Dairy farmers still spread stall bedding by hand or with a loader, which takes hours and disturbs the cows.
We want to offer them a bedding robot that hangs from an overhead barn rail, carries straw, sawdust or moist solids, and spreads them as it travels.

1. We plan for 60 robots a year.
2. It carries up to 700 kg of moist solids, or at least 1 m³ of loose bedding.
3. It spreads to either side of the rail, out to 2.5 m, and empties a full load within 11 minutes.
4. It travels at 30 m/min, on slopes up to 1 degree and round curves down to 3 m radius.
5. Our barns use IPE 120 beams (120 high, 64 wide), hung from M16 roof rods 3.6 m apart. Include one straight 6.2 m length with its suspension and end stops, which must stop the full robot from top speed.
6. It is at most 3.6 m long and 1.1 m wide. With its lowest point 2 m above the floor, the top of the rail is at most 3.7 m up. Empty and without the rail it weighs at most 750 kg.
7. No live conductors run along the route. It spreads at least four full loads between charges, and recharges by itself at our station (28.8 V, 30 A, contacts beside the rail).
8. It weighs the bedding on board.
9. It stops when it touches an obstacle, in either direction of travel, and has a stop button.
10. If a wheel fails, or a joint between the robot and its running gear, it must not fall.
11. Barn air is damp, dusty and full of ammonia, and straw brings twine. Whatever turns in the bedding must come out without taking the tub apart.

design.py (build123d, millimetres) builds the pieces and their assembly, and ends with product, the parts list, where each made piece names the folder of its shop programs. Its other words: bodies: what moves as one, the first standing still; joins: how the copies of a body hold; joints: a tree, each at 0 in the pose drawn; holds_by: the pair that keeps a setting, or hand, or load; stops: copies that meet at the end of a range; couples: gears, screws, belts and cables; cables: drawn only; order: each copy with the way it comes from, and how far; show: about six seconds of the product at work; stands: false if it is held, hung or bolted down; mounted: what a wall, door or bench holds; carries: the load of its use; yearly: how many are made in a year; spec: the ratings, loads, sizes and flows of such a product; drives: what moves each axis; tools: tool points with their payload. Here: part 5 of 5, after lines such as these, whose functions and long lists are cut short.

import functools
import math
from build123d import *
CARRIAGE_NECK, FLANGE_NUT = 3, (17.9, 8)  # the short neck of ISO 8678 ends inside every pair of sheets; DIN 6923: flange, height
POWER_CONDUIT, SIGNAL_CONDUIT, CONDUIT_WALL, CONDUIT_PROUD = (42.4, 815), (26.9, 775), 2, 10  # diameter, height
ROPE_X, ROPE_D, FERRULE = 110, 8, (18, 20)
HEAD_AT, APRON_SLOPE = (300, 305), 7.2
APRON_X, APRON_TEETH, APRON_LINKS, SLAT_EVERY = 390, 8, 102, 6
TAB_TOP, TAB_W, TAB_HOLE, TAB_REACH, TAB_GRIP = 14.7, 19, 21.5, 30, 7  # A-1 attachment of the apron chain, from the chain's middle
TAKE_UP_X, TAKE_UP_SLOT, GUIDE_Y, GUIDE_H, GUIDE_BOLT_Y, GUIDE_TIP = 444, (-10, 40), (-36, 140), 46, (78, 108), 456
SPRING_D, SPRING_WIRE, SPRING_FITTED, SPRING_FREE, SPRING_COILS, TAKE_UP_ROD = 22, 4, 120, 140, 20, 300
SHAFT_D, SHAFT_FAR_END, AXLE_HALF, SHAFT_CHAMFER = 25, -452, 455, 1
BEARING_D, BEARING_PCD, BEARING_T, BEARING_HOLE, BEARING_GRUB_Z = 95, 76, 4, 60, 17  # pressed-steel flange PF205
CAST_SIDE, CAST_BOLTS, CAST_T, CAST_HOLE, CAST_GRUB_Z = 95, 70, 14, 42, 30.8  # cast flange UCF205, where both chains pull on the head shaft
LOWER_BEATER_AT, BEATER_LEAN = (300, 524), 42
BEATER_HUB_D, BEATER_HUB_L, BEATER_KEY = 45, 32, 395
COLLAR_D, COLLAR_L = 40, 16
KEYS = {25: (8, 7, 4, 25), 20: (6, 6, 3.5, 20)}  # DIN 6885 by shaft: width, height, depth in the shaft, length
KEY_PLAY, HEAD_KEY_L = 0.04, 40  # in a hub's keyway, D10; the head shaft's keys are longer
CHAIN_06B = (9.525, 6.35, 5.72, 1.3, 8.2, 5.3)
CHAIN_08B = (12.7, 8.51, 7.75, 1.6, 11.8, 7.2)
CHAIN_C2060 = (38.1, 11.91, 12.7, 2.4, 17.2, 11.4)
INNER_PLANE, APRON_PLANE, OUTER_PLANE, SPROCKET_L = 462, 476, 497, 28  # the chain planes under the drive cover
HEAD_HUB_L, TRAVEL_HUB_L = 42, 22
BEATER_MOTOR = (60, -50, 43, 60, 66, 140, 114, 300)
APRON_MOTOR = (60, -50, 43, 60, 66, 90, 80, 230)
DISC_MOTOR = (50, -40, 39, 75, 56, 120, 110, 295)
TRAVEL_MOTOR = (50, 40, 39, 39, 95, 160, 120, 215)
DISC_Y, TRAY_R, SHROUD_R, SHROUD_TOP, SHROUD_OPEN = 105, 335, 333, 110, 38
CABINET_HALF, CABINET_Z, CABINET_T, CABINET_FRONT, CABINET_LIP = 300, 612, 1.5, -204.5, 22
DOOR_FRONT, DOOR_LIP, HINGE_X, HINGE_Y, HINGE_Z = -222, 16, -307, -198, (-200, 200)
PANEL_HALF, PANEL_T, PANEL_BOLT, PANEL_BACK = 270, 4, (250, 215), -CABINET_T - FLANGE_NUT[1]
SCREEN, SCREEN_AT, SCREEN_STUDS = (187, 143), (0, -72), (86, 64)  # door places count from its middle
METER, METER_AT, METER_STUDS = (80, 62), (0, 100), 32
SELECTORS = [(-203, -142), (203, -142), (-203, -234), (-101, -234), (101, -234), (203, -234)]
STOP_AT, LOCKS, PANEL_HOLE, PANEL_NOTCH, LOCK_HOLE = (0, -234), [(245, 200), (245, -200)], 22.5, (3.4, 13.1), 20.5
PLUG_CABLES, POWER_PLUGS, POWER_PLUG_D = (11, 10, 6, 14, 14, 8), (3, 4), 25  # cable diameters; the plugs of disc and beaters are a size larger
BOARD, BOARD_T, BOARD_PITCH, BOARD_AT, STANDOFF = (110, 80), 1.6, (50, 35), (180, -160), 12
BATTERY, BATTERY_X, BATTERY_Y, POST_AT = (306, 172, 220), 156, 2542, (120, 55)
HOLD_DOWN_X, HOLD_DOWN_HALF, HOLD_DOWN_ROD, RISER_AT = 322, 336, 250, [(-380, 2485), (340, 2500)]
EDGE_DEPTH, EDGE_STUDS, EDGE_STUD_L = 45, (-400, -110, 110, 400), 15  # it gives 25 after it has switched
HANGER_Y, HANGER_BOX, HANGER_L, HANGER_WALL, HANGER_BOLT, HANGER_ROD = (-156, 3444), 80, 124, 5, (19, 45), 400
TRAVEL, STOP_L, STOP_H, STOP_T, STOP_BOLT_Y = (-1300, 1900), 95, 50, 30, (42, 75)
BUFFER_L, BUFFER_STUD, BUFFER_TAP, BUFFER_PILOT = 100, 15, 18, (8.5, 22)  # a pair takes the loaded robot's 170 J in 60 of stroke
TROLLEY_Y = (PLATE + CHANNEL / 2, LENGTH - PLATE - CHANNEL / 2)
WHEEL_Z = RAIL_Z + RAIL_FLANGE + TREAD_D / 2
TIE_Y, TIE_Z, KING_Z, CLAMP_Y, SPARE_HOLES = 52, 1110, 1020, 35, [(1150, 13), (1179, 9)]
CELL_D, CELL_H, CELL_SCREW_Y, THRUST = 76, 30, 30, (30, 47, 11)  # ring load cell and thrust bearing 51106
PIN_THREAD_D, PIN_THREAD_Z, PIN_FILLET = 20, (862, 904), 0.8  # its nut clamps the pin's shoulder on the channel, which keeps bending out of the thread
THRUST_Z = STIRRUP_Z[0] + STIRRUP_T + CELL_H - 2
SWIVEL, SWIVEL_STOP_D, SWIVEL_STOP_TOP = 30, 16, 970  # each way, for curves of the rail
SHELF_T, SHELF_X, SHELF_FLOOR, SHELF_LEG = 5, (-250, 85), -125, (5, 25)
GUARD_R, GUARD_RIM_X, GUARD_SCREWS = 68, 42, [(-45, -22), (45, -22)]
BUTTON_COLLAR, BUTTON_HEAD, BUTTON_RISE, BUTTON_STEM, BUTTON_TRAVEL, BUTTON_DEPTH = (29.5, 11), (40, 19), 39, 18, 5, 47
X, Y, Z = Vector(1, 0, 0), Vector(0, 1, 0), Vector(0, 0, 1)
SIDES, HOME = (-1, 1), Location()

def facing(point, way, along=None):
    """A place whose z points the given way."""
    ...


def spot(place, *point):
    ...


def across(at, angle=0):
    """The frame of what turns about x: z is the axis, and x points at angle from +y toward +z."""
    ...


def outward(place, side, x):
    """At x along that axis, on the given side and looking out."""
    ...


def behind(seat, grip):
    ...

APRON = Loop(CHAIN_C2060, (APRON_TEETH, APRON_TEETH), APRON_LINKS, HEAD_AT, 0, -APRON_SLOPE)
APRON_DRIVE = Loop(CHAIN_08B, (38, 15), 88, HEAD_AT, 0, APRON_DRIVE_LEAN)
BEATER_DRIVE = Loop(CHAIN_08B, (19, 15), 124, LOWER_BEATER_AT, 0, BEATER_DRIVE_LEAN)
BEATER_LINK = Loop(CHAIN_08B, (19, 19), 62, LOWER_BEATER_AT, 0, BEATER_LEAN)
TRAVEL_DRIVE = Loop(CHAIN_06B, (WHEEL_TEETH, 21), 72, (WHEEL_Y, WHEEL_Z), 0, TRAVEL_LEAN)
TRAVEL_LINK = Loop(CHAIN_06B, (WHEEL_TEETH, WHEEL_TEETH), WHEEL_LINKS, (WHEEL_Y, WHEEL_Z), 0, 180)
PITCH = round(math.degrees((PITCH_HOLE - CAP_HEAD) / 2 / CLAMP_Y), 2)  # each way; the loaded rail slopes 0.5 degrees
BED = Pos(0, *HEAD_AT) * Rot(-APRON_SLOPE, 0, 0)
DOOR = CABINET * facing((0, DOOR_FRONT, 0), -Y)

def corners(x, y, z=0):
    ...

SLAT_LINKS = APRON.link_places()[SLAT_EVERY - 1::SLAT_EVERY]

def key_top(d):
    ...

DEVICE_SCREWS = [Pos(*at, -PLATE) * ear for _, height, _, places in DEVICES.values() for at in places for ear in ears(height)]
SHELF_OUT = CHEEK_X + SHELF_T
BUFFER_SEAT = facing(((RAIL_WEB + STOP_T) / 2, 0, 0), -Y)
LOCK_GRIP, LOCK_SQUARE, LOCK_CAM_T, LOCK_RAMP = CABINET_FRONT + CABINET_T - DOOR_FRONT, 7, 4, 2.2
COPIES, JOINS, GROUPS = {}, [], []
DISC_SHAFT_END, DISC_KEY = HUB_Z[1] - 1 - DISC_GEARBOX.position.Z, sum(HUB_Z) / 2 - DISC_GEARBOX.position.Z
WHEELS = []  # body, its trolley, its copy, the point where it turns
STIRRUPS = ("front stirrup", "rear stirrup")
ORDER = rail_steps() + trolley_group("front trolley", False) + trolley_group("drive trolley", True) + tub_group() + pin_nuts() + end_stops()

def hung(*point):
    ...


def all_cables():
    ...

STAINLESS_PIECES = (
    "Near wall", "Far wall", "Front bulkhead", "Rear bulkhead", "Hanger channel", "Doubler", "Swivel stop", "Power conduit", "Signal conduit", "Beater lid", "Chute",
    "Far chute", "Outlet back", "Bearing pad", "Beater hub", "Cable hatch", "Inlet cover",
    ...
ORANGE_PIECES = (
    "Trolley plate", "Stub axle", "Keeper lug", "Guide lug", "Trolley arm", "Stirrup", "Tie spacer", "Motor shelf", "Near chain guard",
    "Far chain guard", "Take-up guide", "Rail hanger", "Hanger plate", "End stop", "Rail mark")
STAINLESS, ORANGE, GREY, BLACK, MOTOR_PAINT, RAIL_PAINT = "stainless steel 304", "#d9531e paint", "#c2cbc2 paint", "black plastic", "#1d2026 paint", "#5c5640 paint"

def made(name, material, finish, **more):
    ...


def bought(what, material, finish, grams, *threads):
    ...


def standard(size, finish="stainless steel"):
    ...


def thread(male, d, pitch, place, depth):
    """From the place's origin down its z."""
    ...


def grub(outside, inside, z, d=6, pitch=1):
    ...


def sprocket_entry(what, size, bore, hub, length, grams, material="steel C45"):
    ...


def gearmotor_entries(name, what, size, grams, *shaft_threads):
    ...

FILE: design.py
def pieces():
    flange_unit, wheel_bearing = "pressed-steel flange bearing unit PF205, sealed insert, shaft 25", "double-row ball bearing 3204-2RS C3, 20 x 47 x 20.6"
    cast_unit = "cast-iron flange bearing unit UCF205, sealed insert, shaft 25"
    thrust, collector = "thrust ball bearing 51106, 30 x 47 x 11", "sprung two-pole charging collector 24 V 40 A"
    screen, meter, isolator = "touch screen 7 inch, 24 V 8 W, IP65", "panel voltmeter 0 to 30 V", "battery isolator switch 24 V 275 A"
    selector, stop = "panel selector switch 22 mm, 3 positions, spring return, 2 NO", "emergency stop button 22 mm, 40 mm head, twist release, 2 NC"
    lock, hinge = "quarter-turn cabinet lock M20, cam 45", "weld-on lift-off hinge 12 x 62"
    m22, in_m22, in_m20 = thread(True, 22, 1.5, HOME, 16), thread(False, 22, 1.5, Pos(0, 0, 16), 16), thread(False, 20, 1.5, Pos(0, 0, 5), 5)
    table = {}
    for names, material, finish in [(STAINLESS_PIECES, STAINLESS, "stainless steel"), (ORANGE_PIECES, "mild steel S235", ORANGE),
                                    (("Trolley plate", "Stub axle", "Stirrup"), "structural steel S355", ORANGE), (("Wheel", "Drive wheel"), "steel C45", "blackened steel"),
                                    (("Cabinet shell", "Cabinet end", "Cabinet door"), "steel DC01", GREY)]:
        for name in names:
            table |= made(name, material, finish)
    table["Tail axle"]["threads"] = [thread(False, 10, 1.5, facing((SHAFT_D / 2, 0, side * TAKE_UP_X), X), SHAFT_D) for side in SIDES]
    table["Motor shelf"]["threads"] = [thread(False, 5, 0.8, outward(across(at), side, SHELF_OUT), SHELF_T) for at in GUARD_SCREWS for side in SIDES]
    table["Beater hub"]["threads"] = [grub(BEATER_HUB_D / 2, key_top(SHAFT_D) + 0.3, 0)]
    table["End stop"]["threads"] = [thread(False, 10, 1.5, BUFFER_SEAT, BUFFER_TAP)]
    return table | {
        **made("Wear strip", "HDPE", "white plastic"),  # UHMW polyethylene
        **made("Chain tensioner", "HDPE", "white plastic"),  # UHMW polyethylene
        **made("Head shaft", "stainless steel 420", "stainless steel"),  # bar that is sold tempered, yield 500
        **made("Tail seal", "rubber EPDM", "black rubber"),
        **made("Cable comb", "rubber EPDM", "black rubber"),
        **made("Stirrup spacer", "structural steel S355", "zinc steel"),
        **made("Rail brace", "mild steel S235", RAIL_PAINT),
        **made("Take-up spring", "spring steel", "#27406e paint"),
        **made("Mounting plate", "galvanised steel DX51D", "zinc steel", threads=[thread(False, 4, 0.7, seat, PANEL_T) for seat in DEVICE_SCREWS]),
        **made("Stop board", "FR4", "green plastic"),
        **made("Hanger pin", "alloy steel 42CrMo4", "zinc steel", threads=[thread(True, PIN_THREAD_D, 2.5, Pos(0, 0, PIN_THREAD_Z[1]), PIN_THREAD_Z[1] - PIN_THREAD_Z[0])]),
        "Rail": bought("hot-rolled beam IPE 120, S355, 6.2 m, drilled", "structural steel S355", RAIL_PAINT, 64500),
        "Buffer": bought(f"cellular polyurethane crane buffer {STOP_T} x {STOP_H} x {BUFFER_L}, stud M10, 90 J", "foam", "black rubber", 130, thread(True, 10, 1.5, HOME, BUFFER_STUD)),
        **{name: bought(f"roller chain C2060, hardened and zinc plated, working load 6.3 kN, {APRON_LINKS} pitches, {hand} A-1 attachment with locking weld nut at every sixth", "steel", "zinc steel", 4500,
                        *(thread(False, 6, 1, link * facing((0, TAB_TOP, side * TAB_HOLE), Y), TAB_GRIP) for link in SLAT_LINKS))
           for name, hand, side in (("Far apron chain", "right-hand", 1), ("Near apron chain", "left-hand", -1))},
        **{name: bought(f"roller chain {size}-1, simplex, {loop.links} pitches", "steel", "grey steel", round(loop.links * grams)) for name, size, loop, grams in [
            ("Apron drive chain", "08B", APRON_DRIVE, 8.9), ("Beater drive chain", "08B", BEATER_DRIVE, 8.9), ("Beater link chain", "08B", BEATER_LINK, 8.9),
            ("Travel chain", "06B", TRAVEL_DRIVE, 3.9), ("Wheel link chain", "06B", TRAVEL_LINK, 3.9)]},
        "Apron sprocket": sprocket_entry("C2060, 8 teeth", CHAIN_C2060, 25, 50, HEAD_HUB_L, 1050, STAINLESS),
        "Tail idler": bought("idler sprocket C2060, 8 teeth, with bronze bush, bore 25", STAINLESS, "stainless steel", 1050),
        "Sprocket 15": sprocket_entry("08B-1, 15 teeth", CHAIN_08B, 25, 45, SPROCKET_L, 300),
        "Sprocket 19": sprocket_entry("08B-1, 19 teeth", CHAIN_08B, 25, 60, SPROCKET_L, 596),
        "Sprocket 38": sprocket_entry("08B-1, 38 teeth, hub 70 x 42", CHAIN_08B, 25, 70, HEAD_HUB_L, 1890),
        "Sprocket 21": sprocket_entry("06B-1, 21 teeth, hub turned down to 46 x 22", CHAIN_06B, 20, 46, TRAVEL_HUB_L, 280),
        **{name: bought(f"parallel key DIN6885 A {w} x {h} x {length}, steel C45", "steel C45", "steel", round(w * h * length * 0.0073))
           for name, (w, h, _, length) in (("Key 8", KEYS[25]), ("Key 6", KEYS[20]), ("Long key", (*KEYS[25][:3], HEAD_KEY_L)))},
        "Shaft collar": bought("shaft collar DIN 705 A 25, stainless", STAINLESS, "stainless steel", 95, grub(COLLAR_D / 2, SHAFT_D / 2, 0, 8, 1.25)),
        "Bearing flange": bought(flange_unit, "steel", "zinc steel", 260),
        "Bearing insert": bought(flange_unit, "bearing steel 100Cr6", "bright steel", 85, grub(17, SHAFT_D / 2, BEARING_GRUB_Z)),
        "Cast bearing housing": bought(cast_unit, "cast iron", "#27406e paint", 745),
        "Cast bearing insert": bought(cast_unit, "bearing steel 100Cr6", "bright steel", 86, grub(16.85, SHAFT_D / 2, CAST_GRUB_Z)),
        "Wheel bearing outer ring": bought(wheel_bearing, "bearing steel 100Cr6", "bright steel", 105),
        "Wheel bearing inner ring": bought(wheel_bearing, "bearing steel 100Cr6", "bright steel", 55),
        "Shaft circlip": bought("shaft circlip DIN 471 20 x 1.2, groove 19 x 1.3", "spring steel", "blackened steel", 1.3),
        "Bore circlip": bought("bore circlip DIN 472 47 x 1.75, groove 49.5 x 1.85", "spring steel", "blackened steel", 6.5),
        **{f"Thrust {part}": bought(thrust, "bearing steel 100Cr6", "bright steel", grams) for part, grams in (("housing washer", 25.5), ("balls", 17.2), ("shaft washer", 26.2))},
        "Pin bush": bought("wrapped plain bush 30 x 34 x 25, PTFE lined", "steel", "grey steel", 37),
        "King bush": bought("wrapped plain bush 22 x 25 x 10, PTFE lined", "steel", "grey steel", 8),
        "Spring pin": bought("slotted spring pin ISO 8752 4 x 30", "stainless spring steel 301", "stainless steel", 2),
        "Dust cap": bought("push-on rubber dust cap for a head of 47", "rubber EPDM", "black rubber", 12),
        "Load cell": bought("ring load cell 2 t, moment compensated to 200 N m, 10 V, IP67", STAINLESS, "stainless steel", 780, *(thread(False, 6, 1, behind(Pos(0, side * CELL_SCREW_Y, 0), 0), 12) for side in SIDES)),
        **gearmotor_entries("Travel", "DC worm gear motor 24 V 370 W, 15:1, 120 rpm, 23 N m, two shafts, with encoder and a spring brake for the full 23 N m", TRAVEL_MOTOR, 15500),
        **gearmotor_entries("Apron", "DC worm gear motor 24 V 90 W, two stages, 900:1, 1.67 rpm, 105 N m, with encoder", APRON_MOTOR, 8000),
        **gearmotor_entries("Beater", "DC worm gear motor 24 V 750 W, 7.5:1, 240 rpm, 26 N m", BEATER_MOTOR, 17500),
        **gearmotor_entries("Disc", "DC worm gear motor 24 V 750 W, 5:1, 600 rpm, 10.4 N m", DISC_MOTOR, 13000, thread(False, 8, 1.25, Pos(0, 0, DISC_SHAFT_END), 22)),
        "Battery": bought("sealed lead-acid battery 12 V 105 Ah, group 27", "PP", "#2b2d30 plastic", 29500, *(thread(True, 8, 1.25, Pos(side * POST_AT[0], POST_AT[1], BATTERY[2] + 22), 18) for side in SIDES)),
        "Main fuse": bought("battery terminal fuse 58 V 100 A, with holder", "copper", "red plastic", 70),
        "Isolator": bought(isolator, "PA6", BLACK, 120, in_m22), "Isolator knob": bought(isolator, "PA6", BLACK, 40, m22),
        "Safety edge": bought("pressure-sensitive safety edge 24 V, 8k2 monitored, 45 deep, 1056 long", "rubber EPDM", "black rubber", 1220, *(thread(True, 5, 0.8, facing((x, 0, 0), Y), EDGE_STUD_L) for x in EDGE_STUDS)),
        "Rail sensor": bought("inductive sensor M18 x 1, 24 V, range 8", "brass", "nickel", 70, thread(True, 18, 1, Pos(0, 0, -1), 69)),
        "Range sensor": bought("ultrasonic sensor M18 x 1, 24 V, range 2 m, wide beam", "brass", "nickel", 70, thread(True, 18, 1, Pos(0, 0, -1), 69)),
        "Charge collector": bought(collector, "PA6-GF30", "#d9531e plastic", 600, thread(True, 18, 1, HOME, 20)), "Collector contact": bought(collector, "copper", "copper", 80),
        "Motor drive": bought("reversing DC motor drive 24 V 50 A, 100 A peak, with current limit, ramps and encoder input", "aluminium", "#30343a paint", 800),
        "Controller": bought("programmable controller 24 V 10 W, 24 inputs, 16 outputs", "PC-ABS V0", "grey plastic", 550),
        "Scale amplifier": bought("two-channel load cell amplifier 24 V 3 W", "PC-ABS V0", "blue plastic", 180),
        "Converter": bought("DC converter 18 to 36 V in, 24 V 60 W out", "aluminium", "aluminium", 350),
        "Radio": bought("wireless access point 24 V 5 W", "PC-ABS V0", "white plastic", 200),
        "Charge relay": bought("DC relay 24 V 50 A, coil 2 W", "PBT-GF30 V0", BLACK, 150),
        "Fuse block": bought("fuse and terminal block 32 V 250 A, two buses of four ways, with minus bar", "PBT-GF30 V0", BLACK, 400),
        "Contactor": bought("DC contactor 24 V 250 A, coil 8 W, with mirror contact", "PBT-GF30 V0", BLACK, 600),
        "Safety relay": bought("safety relay 24 V 4 W, PL d, for a two-channel stop button and an 8k2 edge, with monitored reset, feedback loop and hold-to-run override", "PC-ABS V0", "yellow plastic", 300),
        "Touch screen": bought(screen, "PC-ABS V0", "#2c3038 plastic", 740, *(thread(True, 4, 0.7, seat, 10) for seat in corners(*SCREEN_STUDS))),
        "Voltmeter": bought(meter, "ABS", "#7d8480 plastic", 95, *(thread(True, 4, 0.7, Pos(side * METER_STUDS, 0), 10) for side in SIDES)),
        "Selector head": bought(selector, "PA6", "chrome", 12, thread(True, 22, 1.5, Pos(0, 0, -2), 14)), "Selector handle": bought(selector, "PA6", BLACK, 7),
        "Selector nut": bought(selector, "PA6", "grey plastic", 2.5, thread(False, 22, 1.5, Pos(0, 0, -2), 5)), "Selector contacts": bought(selector, "PA6", "grey plastic", 31),
        "Stop button body": bought(stop, "PA6", BLACK, 14, thread(True, 22, 1.5, Pos(0, 0, -0.5), 12.5)), "Stop button head": bought(stop, "PA6", "red plastic", 14),
        "Stop button nut": bought(stop, "PA6", "grey plastic", 4, thread(False, 22, 1.5, Pos(0, 0, -2), 6)), "Stop button contacts": bought(stop, "PA6", "grey plastic", 28),
        "Lock barrel": bought(lock, "zinc", "chrome", 30, thread(True, 20, 1.5, HOME, 18)), "Lock nut": bought(lock, "steel", "zinc steel", 10, in_m20),
        "Lock plug": bought(lock, "zinc", "chrome", 12, thread(False, 4, 0.7, behind(HOME, LOCK_GRIP + LOCK_CAM_T - 0.2), 11.8)), "Lock cam": bought(lock, "steel", "zinc steel", 26),
        "Hinge pin half": bought(hinge, "mild steel S235", GREY, 36), "Hinge sleeve half": bought(hinge, "mild steel S235", GREY, 22),
        "Door gasket": bought("hollow door seal 13 x 20, closed frame", "rubber EPDM", "black rubber", 190),
        "Angled plug": bought("angled circular connector M20, keyed, 50 A, plug and panel socket, IP67", "PA6", BLACK, 60, thread(True, 20, 1.5, HOME, 14)),
        "Power plug": bought("angled circular power connector M25, keyed, 80 A, plug and panel socket, IP67", "PA6", BLACK, 110, thread(True, POWER_PLUG_D, 1.5, HOME, 14)),
        "Power plug nut": bought("gland lock nut M25 x 1.5", "PA6", BLACK, 3, thread(False, POWER_PLUG_D, 1.5, Pos(0, 0, 5), 5)),
        "Cable gland": bought("cable gland M20 x 1.5, for cables of 6 to 13", "PA6", BLACK, 9, thread(True, 20, 1.5, HOME, 10)),
        "Gland nut": bought("gland lock nut M20 x 1.5", "PA6", BLACK, 2, in_m20),
        "Cable bush": bought("screwed cable entry bush M20 x 1.5, bore 16", "PA6", BLACK, 2, thread(True, 20, 1.5, HOME, 8)),
        "Bush nut": bought("slim lock nut M20 x 1.5", "PA6", BLACK, 1, thread(False, 20, 1.5, Pos(0, 0, 4), 4)),
        "Deck bush": bought("screwed cable entry bush M32 x 1.5, bore 27", "PA6", BLACK, 5, thread(True, 32, 1.5, HOME, 8)),
        "Deck bush nut": bought("gland lock nut M32 x 1.5", "PA6", BLACK, 3, thread(False, 32, 1.5, Pos(0, 0, 4), 4)),
        **{f"{name} conduit bush": bought(f"barbed end bush for conduit {d}", "TPE", BLACK, 3) for name, (d, _) in (("Power", POWER_CONDUIT), ("Signal", SIGNAL_CONDUIT))},
        **{name: bought(f"carriage bolt M8 x {length}, short neck, ISO 8678, A2", STAINLESS, "stainless steel", 14, thread(True, 8, 1.25, Pos(0, 0, -CARRIAGE_NECK), length - CARRIAGE_NECK))
           for name, length in (("Carriage bolt", 20), ("Long carriage bolt", 30))},
        "Flange bolt": bought("serrated flange bolt M8 x 20, DIN 6921, A2", STAINLESS, "stainless steel", 16, thread(True, 8, 1.25, HOME, 20)),
        "Flange nut": bought("serrated flange nut M8, DIN 6923, A2", STAINLESS, "stainless steel", 7, thread(False, 8, 1.25, Pos(0, 0, FLANGE_NUT[1]), FLANGE_NUT[1])),
        # Set screws, and plain screws in tapped holes and clinch nuts, go in with thread-locking compound, which is no piece
        **{name: standard(f"{norm} {name.split()[-1]}") for start, norm in (("Hex bolt M", "ISO4017"), ("Button screw M", "ISO7380"), ("Lock nut M", "ISO7040"), ("Nut M", "ISO4032"))
           for name in COPIES if name.startswith(start)},
        "Cap screw": standard("ISO4762 M8x30"), "Collar screw": standard("ISO4026 M8x10"), "Countersunk screw": standard("ISO10642 M5x16"), "Set screw": standard("ISO4026 M6x8"),
        "Pan screw M4": standard("ISO7045 M4x8"), "Pan screw M3": standard("ISO7045 M3x8"),
        "Take-up rod": standard(f"ROD M10x{TAKE_UP_ROD}"), "Hold-down rod": standard(f"ROD M8x{HOLD_DOWN_ROD}"), "Hanger rod": standard(f"ROD M16x{HANGER_ROD}", "zinc steel"),
        "Clinch nut": standard("CLINCH M6") | {"material": "stainless steel 420"},  # the hardened grade that is sold for stainless sheet
        "Standoff": standard(f"STANDOFF M3x{STANDOFF}", "zinc steel"), "Washer M10": standard("ISO7089 M10"),
        "Washer M6": bought("large plain washer 6.4 x 18 x 1.6, ISO 7093, A2", STAINLESS, "stainless steel", 2.8),
        "Weld nut": bought("hex weld nut M8, DIN 929, A2", STAINLESS, "stainless steel", 5, thread(False, 8, 1.25, Pos(0, 0, 5.6), 6.5)),
        "Sensor nut": bought("thin nut M18 x 1", "brass", "nickel", 7, thread(False, 18, 1, Pos(0, 0, 4), 4)),
        "Rope ferrule": bought(f"swaged end stop for wire rope {ROPE_D}", STAINLESS, "stainless steel", 32),
    }


def hinge(name, on, at, axis=X, **more):
    return {"name": name, "type": "hinge", "on": on, "moves": more.pop("moves", name), "at": hung(*at), "axis": list(axis), **more}


def bodies():
    table = {"rail": []}
    for piece, copies in COPIES.items():
        for k, (body, _) in enumerate(copies):
            table.setdefault(body, []).append(f"{piece}-{k + 1}")
    return table


def copy_on(piece, body, k=0):
    return [name for name in bodies()[body] if name.rpartition("-")[0] == piece][k]


def chain_couple(follows, drive, follower, driver, belt):
    return {"follows": follows, "drive": drive, "between": [follower, driver], "belt": belt}


FAR_LEADING, FAR_DRIVEN, NEAR_LEADING, NEAR_DRIVEN = (wheel for wheel in WHEELS if wheel[2].startswith("Drive"))

product = {
    "name": "Rail-hung bedding robot",
    "yearly": 60,
    "pieces": pieces(),
    "bodies": bodies(),
    "joins": JOINS,  # welds are TIG on stainless and MAG on the trolleys
    "joints": [
        {"name": "travel", "type": "slide", "on": "rail", "moves": "drive trolley", "at": hung(0, TROLLEY_Y[1], WHEEL_Z), "axis": list(Y), "range": list(TRAVEL)},
        hinge("rear swivel", "rear stirrup", (0, TROLLEY_Y[1], THRUST_Z), Z, moves="tub", range=[-SWIVEL, SWIVEL]),
        hinge("front swivel", "tub", (0, TROLLEY_Y[0], THRUST_Z), Z, moves="front stirrup", range=[-SWIVEL, SWIVEL], after={"rear swivel": SWIVEL}),
        hinge("rear pitch", "drive trolley", (0, TROLLEY_Y[1], KING_Z), moves="rear stirrup", range=[-PITCH, PITCH], after={"rear swivel": SWIVEL}, holds_by="load"),
        hinge("front pitch", "front stirrup", (0, TROLLEY_Y[0], KING_Z), moves="front trolley", range=[-PITCH, PITCH], after={"rear swivel": SWIVEL}, holds_by="load"),
        *(hinge(f"{body} balls", body, (0, y, THRUST_Z), Z) for body, y in zip(STIRRUPS, TROLLEY_Y)),
        *(hinge(name, trolley, at) for name, trolley, _, at in WHEELS),
        hinge("travel motor", "drive trolley", (0, TROLLEY_Y[1] + TRAVEL_DRIVE.end[0], TRAVEL_DRIVE.end[1])),
        hinge("apron", "tub", (0, *HEAD_AT), moves="head shaft"),
        hinge("apron motor", "tub", (APRON_X, *APRON_DRIVE.end)),
        hinge("far idler", "tub", (-APRON_X, *APRON.end)),
        hinge("near idler", "tub", (APRON_X, *APRON.end)),
        hinge("beaters", "tub", (0, *LOWER_BEATER_AT), moves="lower beater"),
        hinge("upper beater", "tub", (0, *BEATER_LINK.end)),
        hinge("beater motor", "tub", (APRON_X, *BEATER_DRIVE.end)),
        hinge("disc", "tub", (0, DISC_Y, 0), Z),
        hinge("door", "tub", (HINGE_X, HINGE_Y, CABINET_Z), -Z, range=[0, 207], after={"upper lock": 90, "lower lock": 90}, holds_by="hand"),
        *(hinge(name, "door", spot(DOOR, *at), -Y, range=[0, 90], holds_by=[f"Lock cam-{k + 1}", "Cabinet shell-1"]) for k, (name, at) in enumerate(zip(("upper lock", "lower lock"), LOCKS))),
        *(hinge(f"selector {k}", "door", spot(DOOR, *at), -Y, range=[-45, 45], holds_by=[f"Selector handle-{k}", f"Selector head-{k}"]) for k, at in enumerate(SELECTORS, 1)),
        {"name": "stop button", "type": "slide", "on": "door", "moves": "stop button", "at": hung(spot(DOOR, *STOP_AT)), "axis": list(Y), "range": [0, BUTTON_TRAVEL],
         "holds_by": ["Stop button head-1", "Stop button body-1"]},
    ],
    "stops": [
        {"joint": "travel", "at": TRAVEL[0], "between": [copy_on("Wheel", "front near leading wheel"), "Buffer-2"]},
        {"joint": "travel", "at": TRAVEL[1], "between": [NEAR_DRIVEN[2], "Buffer-3"]},
        *({"joint": name, "at": side * PITCH, "between": [f"Stirrup-{k}", f"Cap screw-{4 * k}"]} for k, name in ((1, "front pitch"), (2, "rear pitch")) for side in SIDES),
        *({"joint": name, "at": side * SWIVEL, "between": [f"Stirrup-{k}", f"Swivel stop-{k}"]} for k, name in ((1, "front swivel"), (2, "rear swivel")) for side in SIDES),
    ],

    "couples": [
        *({"follows": name, "drive": "travel", "between": ["Rail-1", copy], "friction": True} for name, _, copy, _ in WHEELS if name.startswith("front") or name == NEAR_DRIVEN[0]),
        chain_couple("travel motor", NEAR_DRIVEN[0], "Sprocket 21-2", NEAR_DRIVEN[2], "Travel chain-2"),
        chain_couple(FAR_DRIVEN[0], "travel motor", FAR_DRIVEN[2], "Sprocket 21-1", "Travel chain-1"),
        chain_couple(FAR_LEADING[0], FAR_DRIVEN[0], FAR_LEADING[2], FAR_DRIVEN[2], "Wheel link chain-1"),
        chain_couple(NEAR_LEADING[0], NEAR_DRIVEN[0], NEAR_LEADING[2], NEAR_DRIVEN[2], "Wheel link chain-2"),
        chain_couple("apron motor", "apron", copy_on("Sprocket 15", "apron motor"), "Sprocket 38-1", "Apron drive chain-1"),
        chain_couple("far idler", "apron", "Tail idler-1", "Apron sprocket-1", "Far apron chain-1"),
        chain_couple("near idler", "apron", "Tail idler-2", "Apron sprocket-2", "Near apron chain-1"),
        chain_couple("beater motor", "beaters", copy_on("Sprocket 15", "beater motor"), copy_on("Sprocket 19", "lower beater", 1), "Beater drive chain-1"),
        chain_couple("upper beater", "beaters", copy_on("Sprocket 19", "upper beater"), copy_on("Sprocket 19", "lower beater"), "Beater link chain-1"),
    ],
    # The robot runs at 30 m/min only while the range sensor sees 2 m of clear way. Closer than that, and toward the nose when it spreads, it slows to 6 m/min;
    #   from there the edge stops it in 19, inside its 25 of overtravel.
    # The apron meters the load: 700 kg in 9.5 minutes is 1.2 kg/s, which asks 7.7 N m of the disc. Its drive slows further if the disc's current rises.
    "drives": [
        {"joint": "travel", "by": ["Travel gearmotor-1", "Travel gearmotor shaft-1"], "rated": 560, "peak": 1000, "speed": 500, "brake": True},  # 23 N m x 19/21 on 72 treads, to all four rear wheels: 30 m/min; peak: the drive's current limit
        {"joint": "apron", "by": ["Apron gearmotor-1", "Apron gearmotor shaft-1"], "rated": 255, "peak": 300, "speed": 3.95},  # 105 N m x 38/15: 0.2 m/min; a full moist load asks 222
        {"joint": "beaters", "by": ["Beater gearmotor-1", "Beater gearmotor shaft-1"], "rated": 32, "peak": 64, "speed": 1136},  # 26 N m x 19/15: 189 rpm
        {"joint": "disc", "by": ["Disc gearmotor-1", "Disc gearmotor shaft-1"], "rated": 10.4, "peak": 20.8, "speed": 3600},  # 600 rpm, either way
    ],
    "tools": [{"on": "Floor-1", "at": hung(spot(BED, 0, APRON.span / 2, 350)), "payload_kg": 700}],
    # Battery rail, 24 V 210 Ah, 103 A running and 202 A with every drive at its limit: two strings of two batteries, a 100 A fuse and 25 mm2 leads on each,
    #   a 275 A isolator, 35 mm2 leads through the power conduit.
    # Drive rail, 24 V 250 A: two contactors in series, then the fuse block, then four drives. Running and limit: travel 20 and 40 A (2 x 6 mm2 with the brake's
    #   pair, power conduit), disc 39 and 78 A (2 x 10 mm2, plug 4, 80 A), beaters the same (plug 5, 80 A), apron 5 and 6 A (with its encoder's cores, plug 6).
    # Control rail, 24 V 2.5 A: taken off ahead of the contactors to the fuse block's live bus, then through the converter to controller, screen, radio, scale amplifier and sensors.
    # Stop circuit, 24 V 1.6 A: both contacts of the stop button, the safety edge (signal conduit) and the contactors' mirror contacts go to the safety relay, which stays
    #   off until selector 1 is turned to reset. Held the other way, that selector overrides the edge alone, to creep back from an obstacle. The relay feeds the stop
    #   board, where the controller's enable closes both contactors and its release lifts the travel brake.
    #   The controller drops both when two rail sensors see marks at once, 150 before the buffers touch. It does so only on the way toward that end stop,
    #   so that the robot can drive back out.
    # Inputs: three rail sensors (plug 1), the range sensor and the travel encoder (signal conduit) and five selectors go to the controller; the load cells
    #   (plug 3, signal conduit) to the amplifier.
    # Charging, 28.8 V 30 A: collector, plug 2, charge relay, live bus; the controller closes the relay at the barn's station, which isn't part of the robot.
    "cables": all_cables(),
    "order": GROUPS + ORDER,
    "show": [
        {"move": {"travel": -1100}, "seconds": 1.2},
        {"move": {"travel": 300, "apron": 110, "beaters": 1080, "disc": 2160}, "seconds": 2.8, "steady": True},
        {"move": {"travel": 1700, "apron": 220, "beaters": 2160, "disc": 0}, "seconds": 2.8, "steady": True},
        {"move": {"travel": 0}, "seconds": 1.4},
    ],
    "carries": [{"on": ["Floor-1"], "newtons": 6900}],
    "stands": False,
    "mounted": ["Hanger rod-1", "Hanger rod-2", "Rail brace-1"],
    "spec": {"grams": 608000 + 78000, "volts": 24, "watts": 1960},
}
